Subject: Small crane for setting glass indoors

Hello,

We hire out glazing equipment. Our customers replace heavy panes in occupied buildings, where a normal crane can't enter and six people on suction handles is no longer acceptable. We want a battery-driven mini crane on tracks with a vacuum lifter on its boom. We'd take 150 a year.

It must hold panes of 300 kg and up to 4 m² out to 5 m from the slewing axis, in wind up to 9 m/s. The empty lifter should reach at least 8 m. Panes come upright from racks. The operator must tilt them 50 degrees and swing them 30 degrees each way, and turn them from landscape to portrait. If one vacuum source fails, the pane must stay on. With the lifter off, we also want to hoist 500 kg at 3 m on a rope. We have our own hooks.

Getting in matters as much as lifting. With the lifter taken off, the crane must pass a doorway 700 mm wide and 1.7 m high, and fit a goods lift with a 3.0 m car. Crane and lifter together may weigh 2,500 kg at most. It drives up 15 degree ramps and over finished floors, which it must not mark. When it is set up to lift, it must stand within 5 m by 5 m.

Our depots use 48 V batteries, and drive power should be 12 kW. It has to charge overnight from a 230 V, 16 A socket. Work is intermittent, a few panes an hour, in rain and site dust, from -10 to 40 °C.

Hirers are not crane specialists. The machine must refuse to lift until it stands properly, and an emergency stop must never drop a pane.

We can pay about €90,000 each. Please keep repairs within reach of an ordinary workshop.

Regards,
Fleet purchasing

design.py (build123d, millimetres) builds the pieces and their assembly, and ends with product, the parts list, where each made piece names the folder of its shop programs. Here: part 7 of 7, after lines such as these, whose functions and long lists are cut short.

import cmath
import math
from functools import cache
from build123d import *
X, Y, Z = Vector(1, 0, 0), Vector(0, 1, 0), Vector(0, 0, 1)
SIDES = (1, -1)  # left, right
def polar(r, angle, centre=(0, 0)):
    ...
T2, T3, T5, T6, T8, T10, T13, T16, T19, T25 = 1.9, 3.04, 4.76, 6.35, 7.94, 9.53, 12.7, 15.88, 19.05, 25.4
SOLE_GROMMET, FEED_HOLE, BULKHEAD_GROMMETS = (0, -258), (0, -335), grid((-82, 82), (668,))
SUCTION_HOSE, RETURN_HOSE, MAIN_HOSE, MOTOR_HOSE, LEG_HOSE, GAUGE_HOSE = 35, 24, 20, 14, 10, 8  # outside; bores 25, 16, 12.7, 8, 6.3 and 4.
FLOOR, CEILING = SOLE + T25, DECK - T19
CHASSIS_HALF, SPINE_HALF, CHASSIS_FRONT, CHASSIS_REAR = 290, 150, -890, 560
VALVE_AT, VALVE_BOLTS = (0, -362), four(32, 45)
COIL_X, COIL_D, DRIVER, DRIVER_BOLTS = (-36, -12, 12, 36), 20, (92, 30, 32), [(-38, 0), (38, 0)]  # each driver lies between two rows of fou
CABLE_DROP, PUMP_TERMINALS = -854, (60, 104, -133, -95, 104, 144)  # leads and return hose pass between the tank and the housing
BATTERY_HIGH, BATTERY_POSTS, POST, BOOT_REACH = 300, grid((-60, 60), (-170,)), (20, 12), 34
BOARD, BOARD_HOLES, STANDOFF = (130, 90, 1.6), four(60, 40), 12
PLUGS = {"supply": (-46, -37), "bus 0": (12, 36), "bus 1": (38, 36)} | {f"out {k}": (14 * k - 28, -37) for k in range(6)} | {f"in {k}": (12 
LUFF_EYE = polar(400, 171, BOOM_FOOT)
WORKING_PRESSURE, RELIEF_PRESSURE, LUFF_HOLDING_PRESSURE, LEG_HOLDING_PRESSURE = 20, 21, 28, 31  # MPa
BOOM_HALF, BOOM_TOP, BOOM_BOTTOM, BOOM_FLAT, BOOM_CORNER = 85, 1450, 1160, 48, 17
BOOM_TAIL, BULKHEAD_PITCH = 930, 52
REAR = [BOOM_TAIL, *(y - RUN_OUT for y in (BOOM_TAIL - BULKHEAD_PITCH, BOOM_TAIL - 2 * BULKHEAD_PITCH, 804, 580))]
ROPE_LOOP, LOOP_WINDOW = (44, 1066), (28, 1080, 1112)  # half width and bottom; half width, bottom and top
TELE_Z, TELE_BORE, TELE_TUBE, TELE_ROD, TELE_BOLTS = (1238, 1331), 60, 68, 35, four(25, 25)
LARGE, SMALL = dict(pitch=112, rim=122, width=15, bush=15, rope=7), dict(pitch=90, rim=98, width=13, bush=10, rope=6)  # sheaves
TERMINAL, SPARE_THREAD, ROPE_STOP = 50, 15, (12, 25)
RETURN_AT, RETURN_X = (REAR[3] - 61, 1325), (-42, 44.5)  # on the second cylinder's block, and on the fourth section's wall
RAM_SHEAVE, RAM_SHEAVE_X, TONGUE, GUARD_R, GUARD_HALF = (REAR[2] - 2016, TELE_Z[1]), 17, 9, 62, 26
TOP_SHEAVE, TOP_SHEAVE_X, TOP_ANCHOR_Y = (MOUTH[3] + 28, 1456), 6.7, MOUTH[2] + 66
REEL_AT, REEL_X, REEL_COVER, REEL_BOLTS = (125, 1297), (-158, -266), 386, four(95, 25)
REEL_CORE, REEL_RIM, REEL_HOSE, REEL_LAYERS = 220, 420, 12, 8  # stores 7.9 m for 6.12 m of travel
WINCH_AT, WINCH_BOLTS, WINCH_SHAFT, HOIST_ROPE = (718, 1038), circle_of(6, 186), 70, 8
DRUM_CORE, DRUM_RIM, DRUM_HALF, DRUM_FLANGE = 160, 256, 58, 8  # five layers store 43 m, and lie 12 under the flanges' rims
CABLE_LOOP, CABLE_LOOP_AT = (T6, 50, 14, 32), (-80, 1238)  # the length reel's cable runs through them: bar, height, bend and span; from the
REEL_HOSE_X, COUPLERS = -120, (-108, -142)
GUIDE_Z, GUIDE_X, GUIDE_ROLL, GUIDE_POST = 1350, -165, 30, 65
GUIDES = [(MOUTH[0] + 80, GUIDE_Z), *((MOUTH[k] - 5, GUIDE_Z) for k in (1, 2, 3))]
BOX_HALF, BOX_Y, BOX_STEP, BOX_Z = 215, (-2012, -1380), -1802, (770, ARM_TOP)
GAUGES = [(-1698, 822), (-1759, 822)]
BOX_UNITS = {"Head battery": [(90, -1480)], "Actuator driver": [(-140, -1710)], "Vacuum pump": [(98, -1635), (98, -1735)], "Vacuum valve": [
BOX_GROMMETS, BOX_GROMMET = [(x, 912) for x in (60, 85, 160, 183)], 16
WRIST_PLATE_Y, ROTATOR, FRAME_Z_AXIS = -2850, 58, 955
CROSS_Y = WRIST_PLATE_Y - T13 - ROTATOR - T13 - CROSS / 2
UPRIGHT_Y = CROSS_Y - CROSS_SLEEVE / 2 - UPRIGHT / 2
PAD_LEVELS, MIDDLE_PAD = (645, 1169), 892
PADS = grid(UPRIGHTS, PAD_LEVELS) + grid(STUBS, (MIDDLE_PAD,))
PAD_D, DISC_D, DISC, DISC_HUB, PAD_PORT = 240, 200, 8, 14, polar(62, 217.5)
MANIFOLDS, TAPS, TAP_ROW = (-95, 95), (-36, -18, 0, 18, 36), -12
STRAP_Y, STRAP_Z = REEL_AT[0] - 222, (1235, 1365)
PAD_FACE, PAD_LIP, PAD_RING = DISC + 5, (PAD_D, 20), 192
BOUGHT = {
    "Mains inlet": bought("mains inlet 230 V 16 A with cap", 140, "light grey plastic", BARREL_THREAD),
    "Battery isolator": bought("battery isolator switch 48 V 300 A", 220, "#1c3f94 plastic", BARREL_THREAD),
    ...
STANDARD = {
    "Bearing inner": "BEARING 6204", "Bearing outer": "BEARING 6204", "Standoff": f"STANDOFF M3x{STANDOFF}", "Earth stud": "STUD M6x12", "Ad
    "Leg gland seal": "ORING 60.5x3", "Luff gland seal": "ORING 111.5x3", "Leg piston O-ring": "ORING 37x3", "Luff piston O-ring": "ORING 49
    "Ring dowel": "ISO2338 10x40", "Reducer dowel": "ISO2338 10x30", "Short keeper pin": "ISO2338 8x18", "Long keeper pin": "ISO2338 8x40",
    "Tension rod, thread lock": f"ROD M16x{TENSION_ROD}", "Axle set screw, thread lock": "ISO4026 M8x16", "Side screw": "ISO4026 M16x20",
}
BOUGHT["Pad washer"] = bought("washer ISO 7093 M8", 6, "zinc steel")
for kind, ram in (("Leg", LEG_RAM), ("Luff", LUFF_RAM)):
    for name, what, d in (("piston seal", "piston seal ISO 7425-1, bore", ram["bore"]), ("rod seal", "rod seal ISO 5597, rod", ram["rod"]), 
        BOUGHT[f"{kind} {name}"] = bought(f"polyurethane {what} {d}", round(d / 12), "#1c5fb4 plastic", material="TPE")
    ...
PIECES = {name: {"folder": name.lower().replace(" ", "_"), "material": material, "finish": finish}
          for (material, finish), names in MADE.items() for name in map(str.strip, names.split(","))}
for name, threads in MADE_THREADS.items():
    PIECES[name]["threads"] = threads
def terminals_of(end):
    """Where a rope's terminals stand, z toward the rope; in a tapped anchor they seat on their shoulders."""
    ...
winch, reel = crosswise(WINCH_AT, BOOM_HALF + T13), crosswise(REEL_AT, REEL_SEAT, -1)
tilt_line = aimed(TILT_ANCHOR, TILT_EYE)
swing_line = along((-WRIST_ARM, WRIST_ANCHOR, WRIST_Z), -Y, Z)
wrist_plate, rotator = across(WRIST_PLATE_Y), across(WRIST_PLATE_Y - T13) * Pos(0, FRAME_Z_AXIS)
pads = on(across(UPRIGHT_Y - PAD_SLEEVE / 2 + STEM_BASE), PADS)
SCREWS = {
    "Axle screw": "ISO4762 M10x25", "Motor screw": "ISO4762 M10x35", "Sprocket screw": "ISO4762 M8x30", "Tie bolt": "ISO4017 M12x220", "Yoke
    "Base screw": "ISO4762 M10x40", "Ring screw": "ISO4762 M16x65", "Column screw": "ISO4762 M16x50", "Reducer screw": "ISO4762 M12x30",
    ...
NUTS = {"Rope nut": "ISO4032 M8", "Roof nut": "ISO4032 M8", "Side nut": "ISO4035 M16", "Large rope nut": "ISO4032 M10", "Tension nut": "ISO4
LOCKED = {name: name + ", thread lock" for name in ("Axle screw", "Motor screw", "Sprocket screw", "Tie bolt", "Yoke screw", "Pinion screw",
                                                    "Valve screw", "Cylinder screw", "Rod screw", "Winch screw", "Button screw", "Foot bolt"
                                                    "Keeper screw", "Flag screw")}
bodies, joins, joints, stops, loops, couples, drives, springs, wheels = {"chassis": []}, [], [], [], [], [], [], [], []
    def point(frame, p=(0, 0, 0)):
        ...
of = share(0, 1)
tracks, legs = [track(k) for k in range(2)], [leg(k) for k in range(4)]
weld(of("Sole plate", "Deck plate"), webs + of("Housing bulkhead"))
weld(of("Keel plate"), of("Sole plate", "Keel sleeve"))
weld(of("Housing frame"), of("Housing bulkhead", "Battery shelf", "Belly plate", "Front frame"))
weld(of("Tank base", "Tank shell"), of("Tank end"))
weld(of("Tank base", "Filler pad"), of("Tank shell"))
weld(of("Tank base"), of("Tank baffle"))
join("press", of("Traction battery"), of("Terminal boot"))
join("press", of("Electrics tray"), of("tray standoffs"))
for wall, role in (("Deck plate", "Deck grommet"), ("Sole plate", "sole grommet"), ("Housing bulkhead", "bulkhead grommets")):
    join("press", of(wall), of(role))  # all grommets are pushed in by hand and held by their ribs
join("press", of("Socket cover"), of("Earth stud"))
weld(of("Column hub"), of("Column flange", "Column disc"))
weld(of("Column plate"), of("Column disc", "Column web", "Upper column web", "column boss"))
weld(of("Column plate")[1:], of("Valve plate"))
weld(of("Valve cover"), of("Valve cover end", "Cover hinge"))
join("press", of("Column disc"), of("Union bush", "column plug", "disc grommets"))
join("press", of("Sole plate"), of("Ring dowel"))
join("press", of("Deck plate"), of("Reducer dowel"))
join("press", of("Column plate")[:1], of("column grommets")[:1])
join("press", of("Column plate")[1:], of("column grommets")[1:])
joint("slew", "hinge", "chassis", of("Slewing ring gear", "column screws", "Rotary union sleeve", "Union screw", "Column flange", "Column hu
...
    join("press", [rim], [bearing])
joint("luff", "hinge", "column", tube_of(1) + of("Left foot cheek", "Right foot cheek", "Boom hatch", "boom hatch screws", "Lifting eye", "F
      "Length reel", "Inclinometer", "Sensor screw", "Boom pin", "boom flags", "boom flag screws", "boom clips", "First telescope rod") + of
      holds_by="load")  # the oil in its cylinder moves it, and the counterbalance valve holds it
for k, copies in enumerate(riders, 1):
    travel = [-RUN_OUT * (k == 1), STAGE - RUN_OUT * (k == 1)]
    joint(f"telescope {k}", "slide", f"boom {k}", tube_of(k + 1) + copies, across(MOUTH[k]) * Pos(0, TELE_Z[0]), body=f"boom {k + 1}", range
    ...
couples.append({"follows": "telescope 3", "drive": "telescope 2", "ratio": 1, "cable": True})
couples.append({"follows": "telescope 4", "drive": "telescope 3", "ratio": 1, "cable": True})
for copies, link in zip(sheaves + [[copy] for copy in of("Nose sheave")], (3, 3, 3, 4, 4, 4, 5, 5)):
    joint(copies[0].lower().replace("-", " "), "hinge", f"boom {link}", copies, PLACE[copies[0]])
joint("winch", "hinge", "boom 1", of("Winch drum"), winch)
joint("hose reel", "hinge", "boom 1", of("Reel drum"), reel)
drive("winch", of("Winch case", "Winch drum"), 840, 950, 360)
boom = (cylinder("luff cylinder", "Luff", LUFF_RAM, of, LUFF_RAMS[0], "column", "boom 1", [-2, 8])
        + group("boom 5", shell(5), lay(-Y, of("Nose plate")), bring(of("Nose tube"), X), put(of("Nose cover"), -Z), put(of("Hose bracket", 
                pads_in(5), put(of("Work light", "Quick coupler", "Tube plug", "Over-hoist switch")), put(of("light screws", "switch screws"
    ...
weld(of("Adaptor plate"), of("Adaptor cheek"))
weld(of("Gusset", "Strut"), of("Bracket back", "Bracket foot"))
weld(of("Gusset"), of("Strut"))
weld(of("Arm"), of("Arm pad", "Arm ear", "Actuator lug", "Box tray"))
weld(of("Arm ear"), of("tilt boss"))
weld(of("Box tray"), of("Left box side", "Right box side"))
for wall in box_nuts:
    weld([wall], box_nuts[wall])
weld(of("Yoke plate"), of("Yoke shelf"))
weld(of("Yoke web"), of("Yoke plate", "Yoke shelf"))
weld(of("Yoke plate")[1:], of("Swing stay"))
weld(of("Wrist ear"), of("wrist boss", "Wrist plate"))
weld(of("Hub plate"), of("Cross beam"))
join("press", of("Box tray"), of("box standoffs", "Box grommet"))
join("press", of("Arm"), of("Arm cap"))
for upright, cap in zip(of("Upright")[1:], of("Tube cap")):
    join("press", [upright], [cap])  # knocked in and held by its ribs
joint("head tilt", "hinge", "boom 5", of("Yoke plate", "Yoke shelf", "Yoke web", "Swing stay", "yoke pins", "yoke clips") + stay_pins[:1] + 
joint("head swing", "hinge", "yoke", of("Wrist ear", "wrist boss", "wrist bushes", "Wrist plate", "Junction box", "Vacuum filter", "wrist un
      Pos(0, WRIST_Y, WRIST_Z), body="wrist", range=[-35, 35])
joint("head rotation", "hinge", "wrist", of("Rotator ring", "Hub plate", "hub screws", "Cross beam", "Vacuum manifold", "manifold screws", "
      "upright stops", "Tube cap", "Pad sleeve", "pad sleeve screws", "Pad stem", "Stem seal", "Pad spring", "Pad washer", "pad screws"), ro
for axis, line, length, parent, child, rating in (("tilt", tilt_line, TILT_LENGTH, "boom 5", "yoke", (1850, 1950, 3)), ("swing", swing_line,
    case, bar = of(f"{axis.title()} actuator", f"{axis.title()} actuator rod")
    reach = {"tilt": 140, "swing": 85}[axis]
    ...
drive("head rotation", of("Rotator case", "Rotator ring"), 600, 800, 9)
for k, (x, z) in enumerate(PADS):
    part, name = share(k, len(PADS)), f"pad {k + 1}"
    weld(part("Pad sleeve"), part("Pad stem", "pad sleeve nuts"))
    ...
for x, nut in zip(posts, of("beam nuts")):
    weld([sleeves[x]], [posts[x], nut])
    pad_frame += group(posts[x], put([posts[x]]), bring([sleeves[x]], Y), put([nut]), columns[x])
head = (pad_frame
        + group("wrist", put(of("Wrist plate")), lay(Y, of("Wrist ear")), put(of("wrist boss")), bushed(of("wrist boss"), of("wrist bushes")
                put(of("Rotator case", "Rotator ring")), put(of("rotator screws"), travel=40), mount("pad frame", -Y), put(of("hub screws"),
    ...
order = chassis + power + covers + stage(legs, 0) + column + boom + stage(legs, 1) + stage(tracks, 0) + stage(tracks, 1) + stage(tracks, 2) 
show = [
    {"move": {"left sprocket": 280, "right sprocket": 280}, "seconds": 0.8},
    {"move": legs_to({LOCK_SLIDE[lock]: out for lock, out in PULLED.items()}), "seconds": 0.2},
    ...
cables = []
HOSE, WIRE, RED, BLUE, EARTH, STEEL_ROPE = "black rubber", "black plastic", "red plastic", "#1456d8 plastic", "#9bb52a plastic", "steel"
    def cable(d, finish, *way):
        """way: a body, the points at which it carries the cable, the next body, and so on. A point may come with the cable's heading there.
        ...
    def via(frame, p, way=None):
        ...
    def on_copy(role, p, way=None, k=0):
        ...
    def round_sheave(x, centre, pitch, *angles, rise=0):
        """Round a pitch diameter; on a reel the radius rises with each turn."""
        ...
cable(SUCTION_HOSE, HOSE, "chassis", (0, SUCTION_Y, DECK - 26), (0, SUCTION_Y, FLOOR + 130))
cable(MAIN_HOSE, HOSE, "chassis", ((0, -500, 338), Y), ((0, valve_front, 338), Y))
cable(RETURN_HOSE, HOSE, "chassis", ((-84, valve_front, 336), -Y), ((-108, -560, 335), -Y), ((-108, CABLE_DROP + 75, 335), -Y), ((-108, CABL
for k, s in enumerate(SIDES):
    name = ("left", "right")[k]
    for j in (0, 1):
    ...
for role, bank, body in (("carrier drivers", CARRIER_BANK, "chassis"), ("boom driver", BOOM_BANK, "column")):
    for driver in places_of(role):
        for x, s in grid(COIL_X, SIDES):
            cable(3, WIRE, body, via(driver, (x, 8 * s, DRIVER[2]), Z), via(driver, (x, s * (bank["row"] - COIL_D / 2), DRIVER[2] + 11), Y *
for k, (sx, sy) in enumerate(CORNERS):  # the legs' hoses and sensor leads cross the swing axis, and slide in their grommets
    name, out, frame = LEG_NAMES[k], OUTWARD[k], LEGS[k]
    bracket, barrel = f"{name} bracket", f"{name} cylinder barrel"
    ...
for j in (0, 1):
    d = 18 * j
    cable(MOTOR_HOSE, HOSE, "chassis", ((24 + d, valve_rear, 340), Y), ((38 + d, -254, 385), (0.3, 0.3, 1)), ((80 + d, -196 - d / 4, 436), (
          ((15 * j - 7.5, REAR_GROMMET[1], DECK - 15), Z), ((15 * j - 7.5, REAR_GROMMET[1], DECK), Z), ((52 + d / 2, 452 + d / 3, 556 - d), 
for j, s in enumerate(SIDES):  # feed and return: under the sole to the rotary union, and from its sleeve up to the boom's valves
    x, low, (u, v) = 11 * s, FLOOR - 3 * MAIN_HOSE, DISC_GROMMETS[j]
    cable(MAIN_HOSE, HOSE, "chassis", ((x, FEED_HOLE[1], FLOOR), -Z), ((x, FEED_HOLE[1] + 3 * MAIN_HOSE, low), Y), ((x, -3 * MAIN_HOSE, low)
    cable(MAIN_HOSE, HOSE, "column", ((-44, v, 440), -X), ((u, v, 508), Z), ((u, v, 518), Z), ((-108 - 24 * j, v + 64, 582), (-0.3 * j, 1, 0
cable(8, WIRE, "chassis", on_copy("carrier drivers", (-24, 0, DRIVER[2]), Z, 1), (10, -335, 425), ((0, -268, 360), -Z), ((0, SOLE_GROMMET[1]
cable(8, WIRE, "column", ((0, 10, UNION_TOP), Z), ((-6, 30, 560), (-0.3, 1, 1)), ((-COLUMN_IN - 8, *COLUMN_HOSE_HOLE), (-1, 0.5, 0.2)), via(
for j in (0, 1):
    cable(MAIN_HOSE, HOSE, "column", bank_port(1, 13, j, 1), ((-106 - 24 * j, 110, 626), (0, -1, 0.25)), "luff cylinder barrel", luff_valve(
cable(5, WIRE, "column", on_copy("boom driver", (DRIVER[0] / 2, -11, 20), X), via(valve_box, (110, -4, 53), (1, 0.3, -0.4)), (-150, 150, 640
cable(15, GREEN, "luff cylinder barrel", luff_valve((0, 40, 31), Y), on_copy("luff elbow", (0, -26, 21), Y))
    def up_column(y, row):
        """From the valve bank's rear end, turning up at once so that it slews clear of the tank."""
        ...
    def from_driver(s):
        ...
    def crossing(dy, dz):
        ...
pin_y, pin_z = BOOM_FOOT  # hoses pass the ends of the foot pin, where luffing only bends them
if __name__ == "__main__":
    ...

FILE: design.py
    for j, s in enumerate(SIDES):
        x, u = -104 - 23 * j, 44 * s
        cable(MAIN_HOSE, HOSE, *up_column(-26, j), ((x, 570, 802), (0, 3, 1)), ((x - 6, 700, 845), (0, 2, 1)), "boom 1", ((x - 16, pin_y, pin_z), (0, 1, 2.2)), ((x + 16 + 20 * (1 - j), 1030 - 8 * j, 1160 - 20 * (1 - j)), (0.8 - 0.4 * j, 0.2, 1)),
              ((u, BOOM_TAIL + 10, TELE_Z[0]), -Y), ((u, BOOM_TAIL - 6, TELE_Z[0]), -Y))
        cable(12, "zinc steel", "boom 1", ((u, BOOM_TAIL - 6, TELE_Z[0]), -Y), ((s * TELE_ROD / 2, REAR[0] - T19 - 20, TELE_Z[0]), (-s, -0.3, 0)))
        y = REAR[1] - T19 - 8 - 15 * j
        cable(12, "zinc steel", "boom 2", ((TELE_TUBE / 2, y, TELE_Z[0]), (2, 0, 1)), ((61, y, sum(TELE_Z) / 2), Z), ((TELE_ROD / 2, y, TELE_Z[1]), -X))
        swivel = -30 - 8 * j
        cable(10, HOSE, *up_column(-7, j), ((x - 2, 560, 819), (0, 3, 1)), ((x - 8, 690, 862), (0, 2, 1)), "boom 1", ((x - 16, pin_y - 25, pin_z + 5), (0, 1, 3)), (-138 - 14 * j, 800, 1110),
              *(((REEL_X[0] + 7.5, *polar(r, swivel, REEL_AT)), (0, *polar(-1, swivel))) for r in (230, 125)))
        dy, wide = 10.5 * -s, 150 + 22 * j
        cable(MAIN_HOSE, HOSE, *up_column(13, j), ((-wide, 490 + 6 * j, 834), (0.1, 1, 0.65)), *crossing(dy, 0), ((172 - 22 * j, 670, 872), (0, 1, 0.3)),
              "boom 1", ((172 - 22 * j, pin_y - 5, pin_z), (0, 1, 2.5)), ((176 - 22 * j, 835, 1110), -Y), via(winch, (*polar(50, 45), 75 - 20 * j), (-1, -1, 0)))
    cable(7, WIRE, *from_driver(1), (-170, 440, 770), (-160, 490, 872), *crossing(0, 17), (118, 700, 900), "boom 1", (116, pin_y, pin_z + 10), (112, 860, 1170), (108, 600, 1235), (106, 150, 1270), on_copy("Inclinometer", (28, 0, 18), -X))
    ridge = BOOM_TOP + 4
    cable(7, WIRE, *from_driver(-1), (-165, 468, 720), (-185, 530, 800), (-165, 700, 860), "boom 1", (-165, pin_y - 15, pin_z), (-165, 890, 1120), (-108, 780, 1420), (-60, 660, ridge + 18), ((-20, 420, ridge), -Y), ((-20, -300, ridge), -Y),
          (-45, -720, ridge + 8), (-100, -820, 1440), (-100, -890, 1385), on_copy("Length reel", (0, 14, 8), -Y))
    looped = [item for k in range(3) for item in (f"boom {k + 1}", on_copy("Cable loop", (CABLE_LOOP[3] / 2, 0, 30), None, k))]
    cable(4, WIRE, "boom 1", on_copy("Length reel", (98, -72, 25), X), *looped, "boom 5", ((-100, -1700, 1262), -Y), (-88, -1775, 1288), on_copy("Over-hoist switch", (0, 34, 18), -Y))
    cable(4, WIRE, "boom 5", on_copy("Over-hoist switch", (8, 34, 18), Y), (-78, -1800, 1330), (-72, -1790, 1385), on_copy("Work light", (-42, 0, 15), X))
    for x, coupler in zip((REEL_HOSE_X + 7, REEL_HOSE_X - 7), COUPLERS):
        guided = [item for k, at in enumerate(GUIDES, 1) for item in (f"boom {k}", ((x, *at), -Y))]
        wound = round_sheave(x, REEL_AT, REEL_CORE + REEL_HOSE + 1, *range(140 - 360 * (REEL_LAYERS - 1), 141, 45), rise=REEL_HOSE)
        cable(REEL_HOSE, HOSE, "boom 1", *wound, ((x, STRAP_Y - 14, GUIDE_Z - 10), (0, -3, -1)), ((x, -300, GUIDE_Z - 12), -Y), ((x, -860, GUIDE_Z + 4), -Y), *guided, "boom 5", ((coupler, -1737, GUIDE_Z), -Y))

    # No hook is rigged: the hoist rope is parked at the first yoke, and the reel's hoses end at spare couplers. Twin ropes run the fourth and fifth sections out, and single ones draw them in.
    def terminal(end, sign, k=0):
        return via(terminals_of(end)[k], (0, 0, TERMINAL), Z * sign)

    def rope(size, x, centre, angles, first, start, end):
        """From a terminal on section first, round a sheave on the next."""
        cable(size["rope"], STEEL_ROPE, f"boom {first}", start, f"boom {first + 1}", *round_sheave(x, centre, size["pitch"], *angles), f"boom {first + 2}", *end)

    layers = round_sheave(0, WINCH_AT, DRUM_CORE + HOIST_ROPE, *range(-1080, 91, 45), rise=HOIST_ROPE)
    cable(HOIST_ROPE, STEEL_ROPE, "boom 1", *layers, ((0, LUFF_EYE[0], 1142), (0, -24, -1)), on_copy("First yoke", (0, (ROPE_LOOP[1] + LOOP_WINDOW[1]) / 2, 0)))
    for k, s in enumerate(SIDES):
        rope(LARGE, s * RAM_SHEAVE_X, RAM_SHEAVE, range(270, 89, -45), 2, terminal("out 4 fixed", 1, k), [terminal("out 4", -1, k)])
        rope(SMALL, s * TOP_SHEAVE_X, TOP_SHEAVE, (78, *range(135, 271, 45)), 3, terminal("out 5 fixed", 1, k), [on_copy("Rope stop", (0, 0, 0), Z, k)])
    rope(LARGE, RETURN_X[0], RETURN_AT, range(-90, 91, 45), 2, terminal("in 4 fixed", 1), [terminal("in 4", -1)])
    rope(SMALL, RETURN_X[1], RETURN_AT, range(-90, 91, 45), 3, terminal("in 5 fixed", 1), [terminal("in 5", -1)])

    def plug(role, name, way=-Z):
        return on_copy(role, (*PLUGS[name], BOARD[2]), way)

    def behind(role, way, deep=30):
        return on_copy(role, (0, 0, -deep), way)

    def post(k, sign, main=True):
        """A lead on a battery post, through its boot: the main one lies on top, and the charger's under it."""
        return [on_copy("Terminal boot", (x, 0, POST[1] + 5.5 if main else POST[1] - 4), X * sign, k) for x in (POST[0] / 2 * (not main), BOOT_REACH)[::sign]]

    cable(8, WIRE, "chassis", behind("Mains inlet", (1, 1, -1)), ((25, -1383, 385), (1, 0, 2)), ((50, -1352, 430), (1, 2, 1)))
    cable(4, EARTH, "chassis", behind("Mains inlet", (0, -1, -1)), (-14, -1385, 300), (8, -1398, 276), on_copy("shelf lug", (-19, 0, 2.5), X))
    cable(4, EARTH, "chassis", on_copy("cover lug", (-19, 0, 2.5), -X), (-45, -1416, 303), (-15, -1408, 278), on_copy("shelf lug", (-19, 0, 2.5), X))
    cable(6, RED, "chassis", on_copy("Charger", (-110, -5, 190), Z), (-122, -1305, 562), *post(0, -1, False))
    cable(6, WIRE, "chassis", on_copy("Charger", (110, -5, 190), Z), (122, -1305, 562), *post(1, -1, False))
    cable(12, RED, "chassis", *post(0, 1), ((-138, -1306, 556), (0, -1, -1.2)), (-112, -1372, 478), behind("Battery isolator", (0, -1, 1)))
    cable(12, RED, "chassis", behind("Battery isolator", (-0.5, 0.8, -1)), (-156, -1368, 475), (-160, -1305, 545), (-162, -1250, 615), (-130, -1205, 680), (-20, -1195, 700), on_copy("Contactor", (-16, 0, 82), (1, 0.3, -0.6)))
    cable(12, RED, "chassis", on_copy("Contactor", (16, 0, 82), (0, 1, 1)), (130, -1080, 700), on_copy("Motor controller", (45, 60, 65), (0, 1, -1)))
    cable(12, WIRE, "chassis", *post(1, 1), ((140, -1262, 628), Z), ((110, -1235, 696), (-1, 0.6, 0.1)), (50, -1120, 698), on_copy("Motor controller", (-45, 60, 65), (0, 1, -0.8)))
    for j in (-1, 0, 1):
        x, z = BULKHEAD_GROMMETS[1][0] + 13 * j, BULKHEAD_GROMMETS[1][1]
        cable(12, WIRE, "chassis", on_copy("Motor controller", (22 * j, 60, 65), (0, 1, 0.5)), ((x, CHASSIS_FRONT, z), Y), ((x, CABLE_DROP, z - 36), -Z), ((x, CABLE_DROP, FLOOR + PUMP_TERMINALS[-1]), -Z))
    cable(4, RED, "chassis", on_copy("Contactor", (-16, 0, 82), -X), on_copy("Converter", (36, 20, 35), -Z))
    cable(4, WIRE, "chassis", on_copy("Motor controller", (-45, 60, 65), (-1, -1, 0.5)), (15, -1090, 668), on_copy("Converter", (20, 45, 20), -Y))
    cable(6, WIRE, "chassis", on_copy("Converter", (-20, -45, 20), (-1, -1, 0)), (-70, -1272, 622), behind("carrier key", (-1, 0, 0.5)))
    cable(6, WIRE, "chassis", behind("carrier key", -Z), (-150, -1130, 665), plug("carrier board", "supply"))
    cable(5, WIRE, "chassis", behind("carrier stop", (-1, 0, -0.6), 40), (10, -1235, 662), (-50, -1120, 670), plug("carrier board", "out 0"))
    cable(5, WIRE, "chassis", behind("carrier stop", -Z, 40), on_copy("Contactor", (10, -30, 35), Y))
    cable(6, WIRE, "chassis", on_copy("carrier receiver", (0, 35, 30), Y), (-85, -1060, 655), plug("carrier board", "bus 0"))
    cable(6, WIRE, "chassis", on_copy("Motor controller", (-65, -36, 48), -X), plug("carrier board", "out 5"))
    cable(4, WIRE, "chassis", on_copy("carrier receiver", (35, 0, 48), Z), behind("carrier aerial", Z, 20))
    cable(8, WIRE, "chassis", on_copy("Limiter display", (6, 0, 0), -Z), plug("carrier board", "bus 1"))
    cable(6, WIRE, "chassis", behind("carrier key", (1, 0, -1)), (-20, -1268, 660), behind("carrier stop", (1, 0, 1), 40))
    for j, (d, start) in enumerate(((8, [on_copy("Limiter display", (-6, 0, 0), -Z), (-75, -975, 676)]), (6, [behind("carrier stop", (-1, 0, -1), 40), (20, -1225, 682), (-105, -1090, 690)]))):  # the bus, and the coils' supply
        x, z = BULKHEAD_GROMMETS[0][0] + 5 - 10 * j, BULKHEAD_GROMMETS[0][1]
        cable(d, WIRE, "chassis", *start, ((x, CHASSIS_FRONT, z), Y), ((x, CABLE_DROP, z - 36), -Z), ((x, CABLE_DROP, 480), -Z), ((x, CABLE_DROP + 36, 444), Y), ((x, -520, 444), Y), ((-24 - 24 * j, -415, 432), Y),
              on_copy("carrier drivers", (24 - 24 * j, 0, DRIVER[2]), -Z))
    cable(8, WIRE, "chassis", on_copy("carrier drivers", (-24, 0, DRIVER[2]), Z), ((-12, VALVE_AT[1], 438), X), on_copy("carrier drivers", (0, 0, DRIVER[2]), -Z, 1))

    top = lambda role, x, y, z, way, k=0: on_copy(role, (x, y, z), way, k)
    cable(7, RED, "boom 5", top("Head battery", -60, -60, 135, (0, -1, 0.2)), (32, -1584, 880), top("Fuse block", 18, 14, 30, -Z))
    cable(6, RED, "boom 5", top("Fuse block", 0, 14, 30, Z), (-20, -1570, 862), (-100, -1525, 858), behind("head key", Z))
    cable(6, WIRE, "boom 5", top("Head battery", 60, -60, 135, (-1, -0.5, 0.3)), (30, -1582, 922), (-100, -1590, 885), behind("Charging socket", Z))
    cable(6, WIRE, "boom 5", behind("head key", -Z), (-150, -1468, 815), behind("head stop", Z, 40))
    cable(6, WIRE, "boom 5", behind("head stop", -Z, 40), (-135, -1490, 850), (-145, -1600, 850), top("Actuator driver", 0, 50, 36, -Z))
    cable(7, RED, "boom 5", top("Fuse block", 0, -14, 30, Z), (-40, -1618, 868), (-140, -1630, 862), top("Actuator driver", -25, 55, 36, -Z))
    cable(7, WIRE, "boom 5", top("Head battery", 60, -60, 135, (-1, -1, 0)), (40, -1600, 915), (-70, -1626, 912), (-150, -1640, 870), top("Actuator driver", -12, 55, 36, -Z))
    cable(5, RED, "boom 5", behind("Charging socket", -Z), (-60, -1592, 846), top("Fuse block", -18, 14, 30, -Z))
    cable(4, WIRE, "boom 5", top("Fuse block", 18, -14, 30, Z), (45, -1596, 878), (130, -1590, 886), behind("Power-fail alarm", Z))
    cable(4, WIRE, "boom 5", top("head receiver", 35, 0, 48, Z), (-15, -1610, 895), (110, -1680, 898), behind("head aerial", Z, 20))
    cable(6, WIRE, "boom 5", behind("head key", (0, 1, -1)), (-150, -1498, 835), plug("head board", "supply"))
    for role, name in (("Ready lamp", "out 4"), ("Alarm lamp", "out 5"), ("Battery meter", "bus 1")):
        cable(4, WIRE, "boom 5", behind(role, -Z), plug("head board", name))
    cable(5, WIRE, "boom 5", top("head receiver", -20, 0, 40, Z), (-80, -1490, 855), plug("head board", "bus 0"))
    cable(5, WIRE, "boom 5", top("head receiver", -35, -20, 40, Z), (-112, -1622, 845), top("Actuator driver", 20, 50, 36, -Z))
    for j, s in enumerate(SIDES):
        y, x, colour = BOX_UNITS["Vacuum valve"][j][1], BOX_GROMMETS[j][0], (HOSE, BLUE)[j]
        cable(5, WIRE, "boom 5", top("Vacuum pump", 60, 0, 59, Z, j), (120 - 20 * j, -1600, 885), (-20, -1580, 880), plug("head board", f"out {j}"))
        cable(5, WIRE, "boom 5", top("Vacuum valve", -23, 0, 72, Z, j), (-62 - 10 * j, -1590, 885), plug("head board", f"out {2 + j}"))
        cable(4, WIRE, "boom 5", top("Vacuum valve", 22, 0, 88, Z, j), (-60 - 10 * j, -1570, 905), plug("head board", f"in {j}"))
        cable(4, WIRE, "boom 5", top("Vacuum valve", 32, 0, 88, Z, j), (40, y + 25, 905), (140, -1620, 894), behind("Power-fail alarm", Z))
        cable(4, WIRE, "boom 5", top("Vacuum valve", -32, 0, 72, Z, j), (-88 - 8 * j, -1635, 872), top("head receiver", -12 - 8 * j, -24, 40, -Z))
        cable(8, BLUE, "boom 5", top("Vacuum pump", -50, 0, 77, -X, j), top("Vacuum valve", 45, 0, 18, (-1, 0, -1), j))
        cable(6, BLUE, "boom 5", top("Vacuum valve", -44, 0, 30, (-1, 0, 3), j), (-140, GAUGES[j][0], 846), on_copy("Vacuum gauge", (0, 0, -14), Z, j))
        cable(8, BLUE, "boom 5", top("Vacuum valve", 0, 13, 30, (0, 1, 4), j), (-45, y + 12, 895), (-s * 95, -1780, 912), on_copy("Vacuum reservoir", (85, 0, 38), -X, j))
        cable(10, colour, "boom 5", top("Vacuum valve", 0, -13, 30, (0, -1, 2), j), (-20, y - 36, 880), ((x - 12, -1840, 920), -Y), ((x - 12, -1950, 920), -Y), ((x, BOX_Y[0], 912), -Y), (x + 18, -2250, 900), (x + 16, -2500, 895),
              "yoke", (x + 16, -2660, 895), (x + 16, -2700, 1020), "wrist", (-s * 42 + 35, -2670, 1170), on_copy("Vacuum filter", (0, 0, 100), -Z, j))
        slack = [(-s * u, -2874 - 6 * k, v) for k, (u, v) in enumerate(polar(52, a, (92, 1142)) for a in range(0, -361, -60))]  # one turn, which the frame's rotation draws out
        cable(10, colour, "wrist", on_copy("Vacuum filter", (0, s * 17, 17), Y * s, j), (-s * 115, -2843, 1186), *slack, "pad frame", on_copy("Vacuum manifold", (0, -TAP_ROW, 34), -Z, j))
    leave = lambda k: [((BOX_GROMMETS[k][0], -1850, 914), -Y), ((BOX_GROMMETS[k][0], BOX_Y[0], 912), -Y)]
    cable(8, WIRE, "boom 5", top("Actuator driver", -20, 45, 36, Z), (-110, -1720, 905), (70, -1782, 926), *leave(2), (130, -2085, 810), (10, -2100, 690), "tilt actuator", via(tilt_line, (-86, -14, 118), -Z))
    cable(10, WIRE, "boom 5", top("Actuator driver", 0, 40, 36, Z), (-90, -1705, 915), (100, -1760, 926), *leave(3), (135, -2250, 905), (122, -2500, 895), "yoke", (122, -2660, 895), (135, -2700, 1020), "wrist", on_copy("Junction box", (55, 0, 90), -X))
    cable(7, WIRE, "wrist", on_copy("Junction box", (-55, 0, 110), -X), (-190, -2700, 1150), "swing actuator", via(swing_line, (66, 0, 200), -X))  # a bight that takes up the swing
    cable(7, WIRE, "wrist", on_copy("Junction box", (55, 0, 30), X), (200, -2830, 1100), (262, -2865, 1060), via(rotator, (225, 88, 28), -X))

    # Each vacuum circuit feeds five pads, chequered over the frame: circuit, tap, and the hose's way.
    back, face = CROSS_Y + 22, UPRIGHT_Y - 48
    coil = [(x, face + 18 - k * 2, z) for k, (x, z) in enumerate(polar(115, a, (70, 850)) for a in range(10, -300, -60))]
    PAD_HOSES = {
        (-520, PAD_LEVELS[1]): (1, 2, [(70, back, 1150), (-190, back, 1248), (-445, back, 1268), (-600, back, 1232), (-660, back, 1120), (-630, back - 40, 1030), (-665, face, 1075)]),
        (-520, PAD_LEVELS[0]): (0, 0, [(-200, back - 10, 1075), (-450, back - 10, 1045), (-545, back - 25, 1030), (-580, UPRIGHT_Y - 10, 985), (-590, face + 10, 860), (-650, face, 680)]),
        (-200, PAD_LEVELS[1]): (0, 1, [(-115, UPRIGHT_Y, 1100)]),
        (-200, PAD_LEVELS[0]): (1, 0, [(45, UPRIGHT_Y, 1065), (-10, face, 990), (-45, face + 10, 850), (-60, face + 10, 700), (-120, face, 620)]),
        (-372, MIDDLE_PAD): (1, 1, [(40, UPRIGHT_Y + 15, 1090), (-90, face + 5, 1030), (-150, face + 8, 900), (-270, face + 5, 820)]),
        (200, PAD_LEVELS[1]): (1, 3, [(100, UPRIGHT_Y + 25, 1062), (45, face + 15, 1095)]),
        (200, PAD_LEVELS[0]): (0, 2, [(-70, UPRIGHT_Y, 1065), (-30, face - 12, 990), (-15, face - 8, 850), (10, face, 680)]),
        (372, MIDDLE_PAD): (0, 3, [(-15, UPRIGHT_Y, 1080), (110, face - 10, 1000), (160, face, 890), (230, face - 10, 852)]),
        (520, PAD_LEVELS[1]): (0, 4, [(0, back - 15, 1105), (230, back - 15, 1085), (335, UPRIGHT_Y + 5, 1090), (375, face, 1118)]),
        (520, PAD_LEVELS[0]): (1, 4, [(150, UPRIGHT_Y - 10, 1062), (160, face + 5, 985), *coil, (150, face - 8, 930), (240, face - 5, 740), (370, face, 625)]),
    }
    for k, at in enumerate(PADS):
        circuit, tap, way = PAD_HOSES[at]
        cable(10, (HOSE, BLUE)[circuit], "pad frame", top("Vacuum manifold", TAPS[tap], TAP_ROW, 34, Z, circuit), *way, f"pad {k + 1}", on_copy("Hose elbow", (20, 0, 15), -X, k))

    product = {
        "name": "Tracked mini crane with vacuum lifter",
        "yearly": 150,
        "pieces": PIECES | BOUGHT | {LOCKED.get(name, name): {"bought": size} for name, size in (SCREWS | NUTS | STANDARD).items()},
        "bodies": bodies, "joins": joins, "joints": joints, "stops": stops, "loops": loops, "couples": couples, "drives": drives, "springs": springs, "cables": cables,
        "rolls": {"along": [0, -1, 0], "wheels": wheels, "driven_by": "left sprocket"},
        # Load chart, on the spread legs: 300 kg out to 5 m from the slew axis, then less, down to the empty head at full reach. The limiter stops the boom at 29 kN m; 51 would tip the crane with its feet just down, and 44 jacked right up.
        # It allows no lift, reach or slew until all four legs report swung, unfolded flat, drawn right out, lowered past 60 degrees and bearing.
        "tools": [{"on": "Cross beam-1", "at": [0, point(pads[0], (0, 0, PAD_FACE + 1.5))[1], FRAME_Z_AXIS], "payload_kg": 300}],  # the middle of the pads' plane
        "order": order, "show": show,
        "spec": {
            "grams": 2260000,
            "volts": 48, "watts": 12000,
            "loads": [{"in": barrel, "bar": 10 * LEG_HOLDING_PRESSURE} for barrel in of("Leg cylinder barrel")] + [{"in": "Luff cylinder barrel-1", "bar": 10 * LUFF_HOLDING_PRESSURE}],
            "flows": [{"of": "air", "in": point(pads[0], (*PAD_PORT, DISC + 2)), "out": on_copy("Hose elbow", (18, 0, 15)), "bore": 5}],
        },
    }
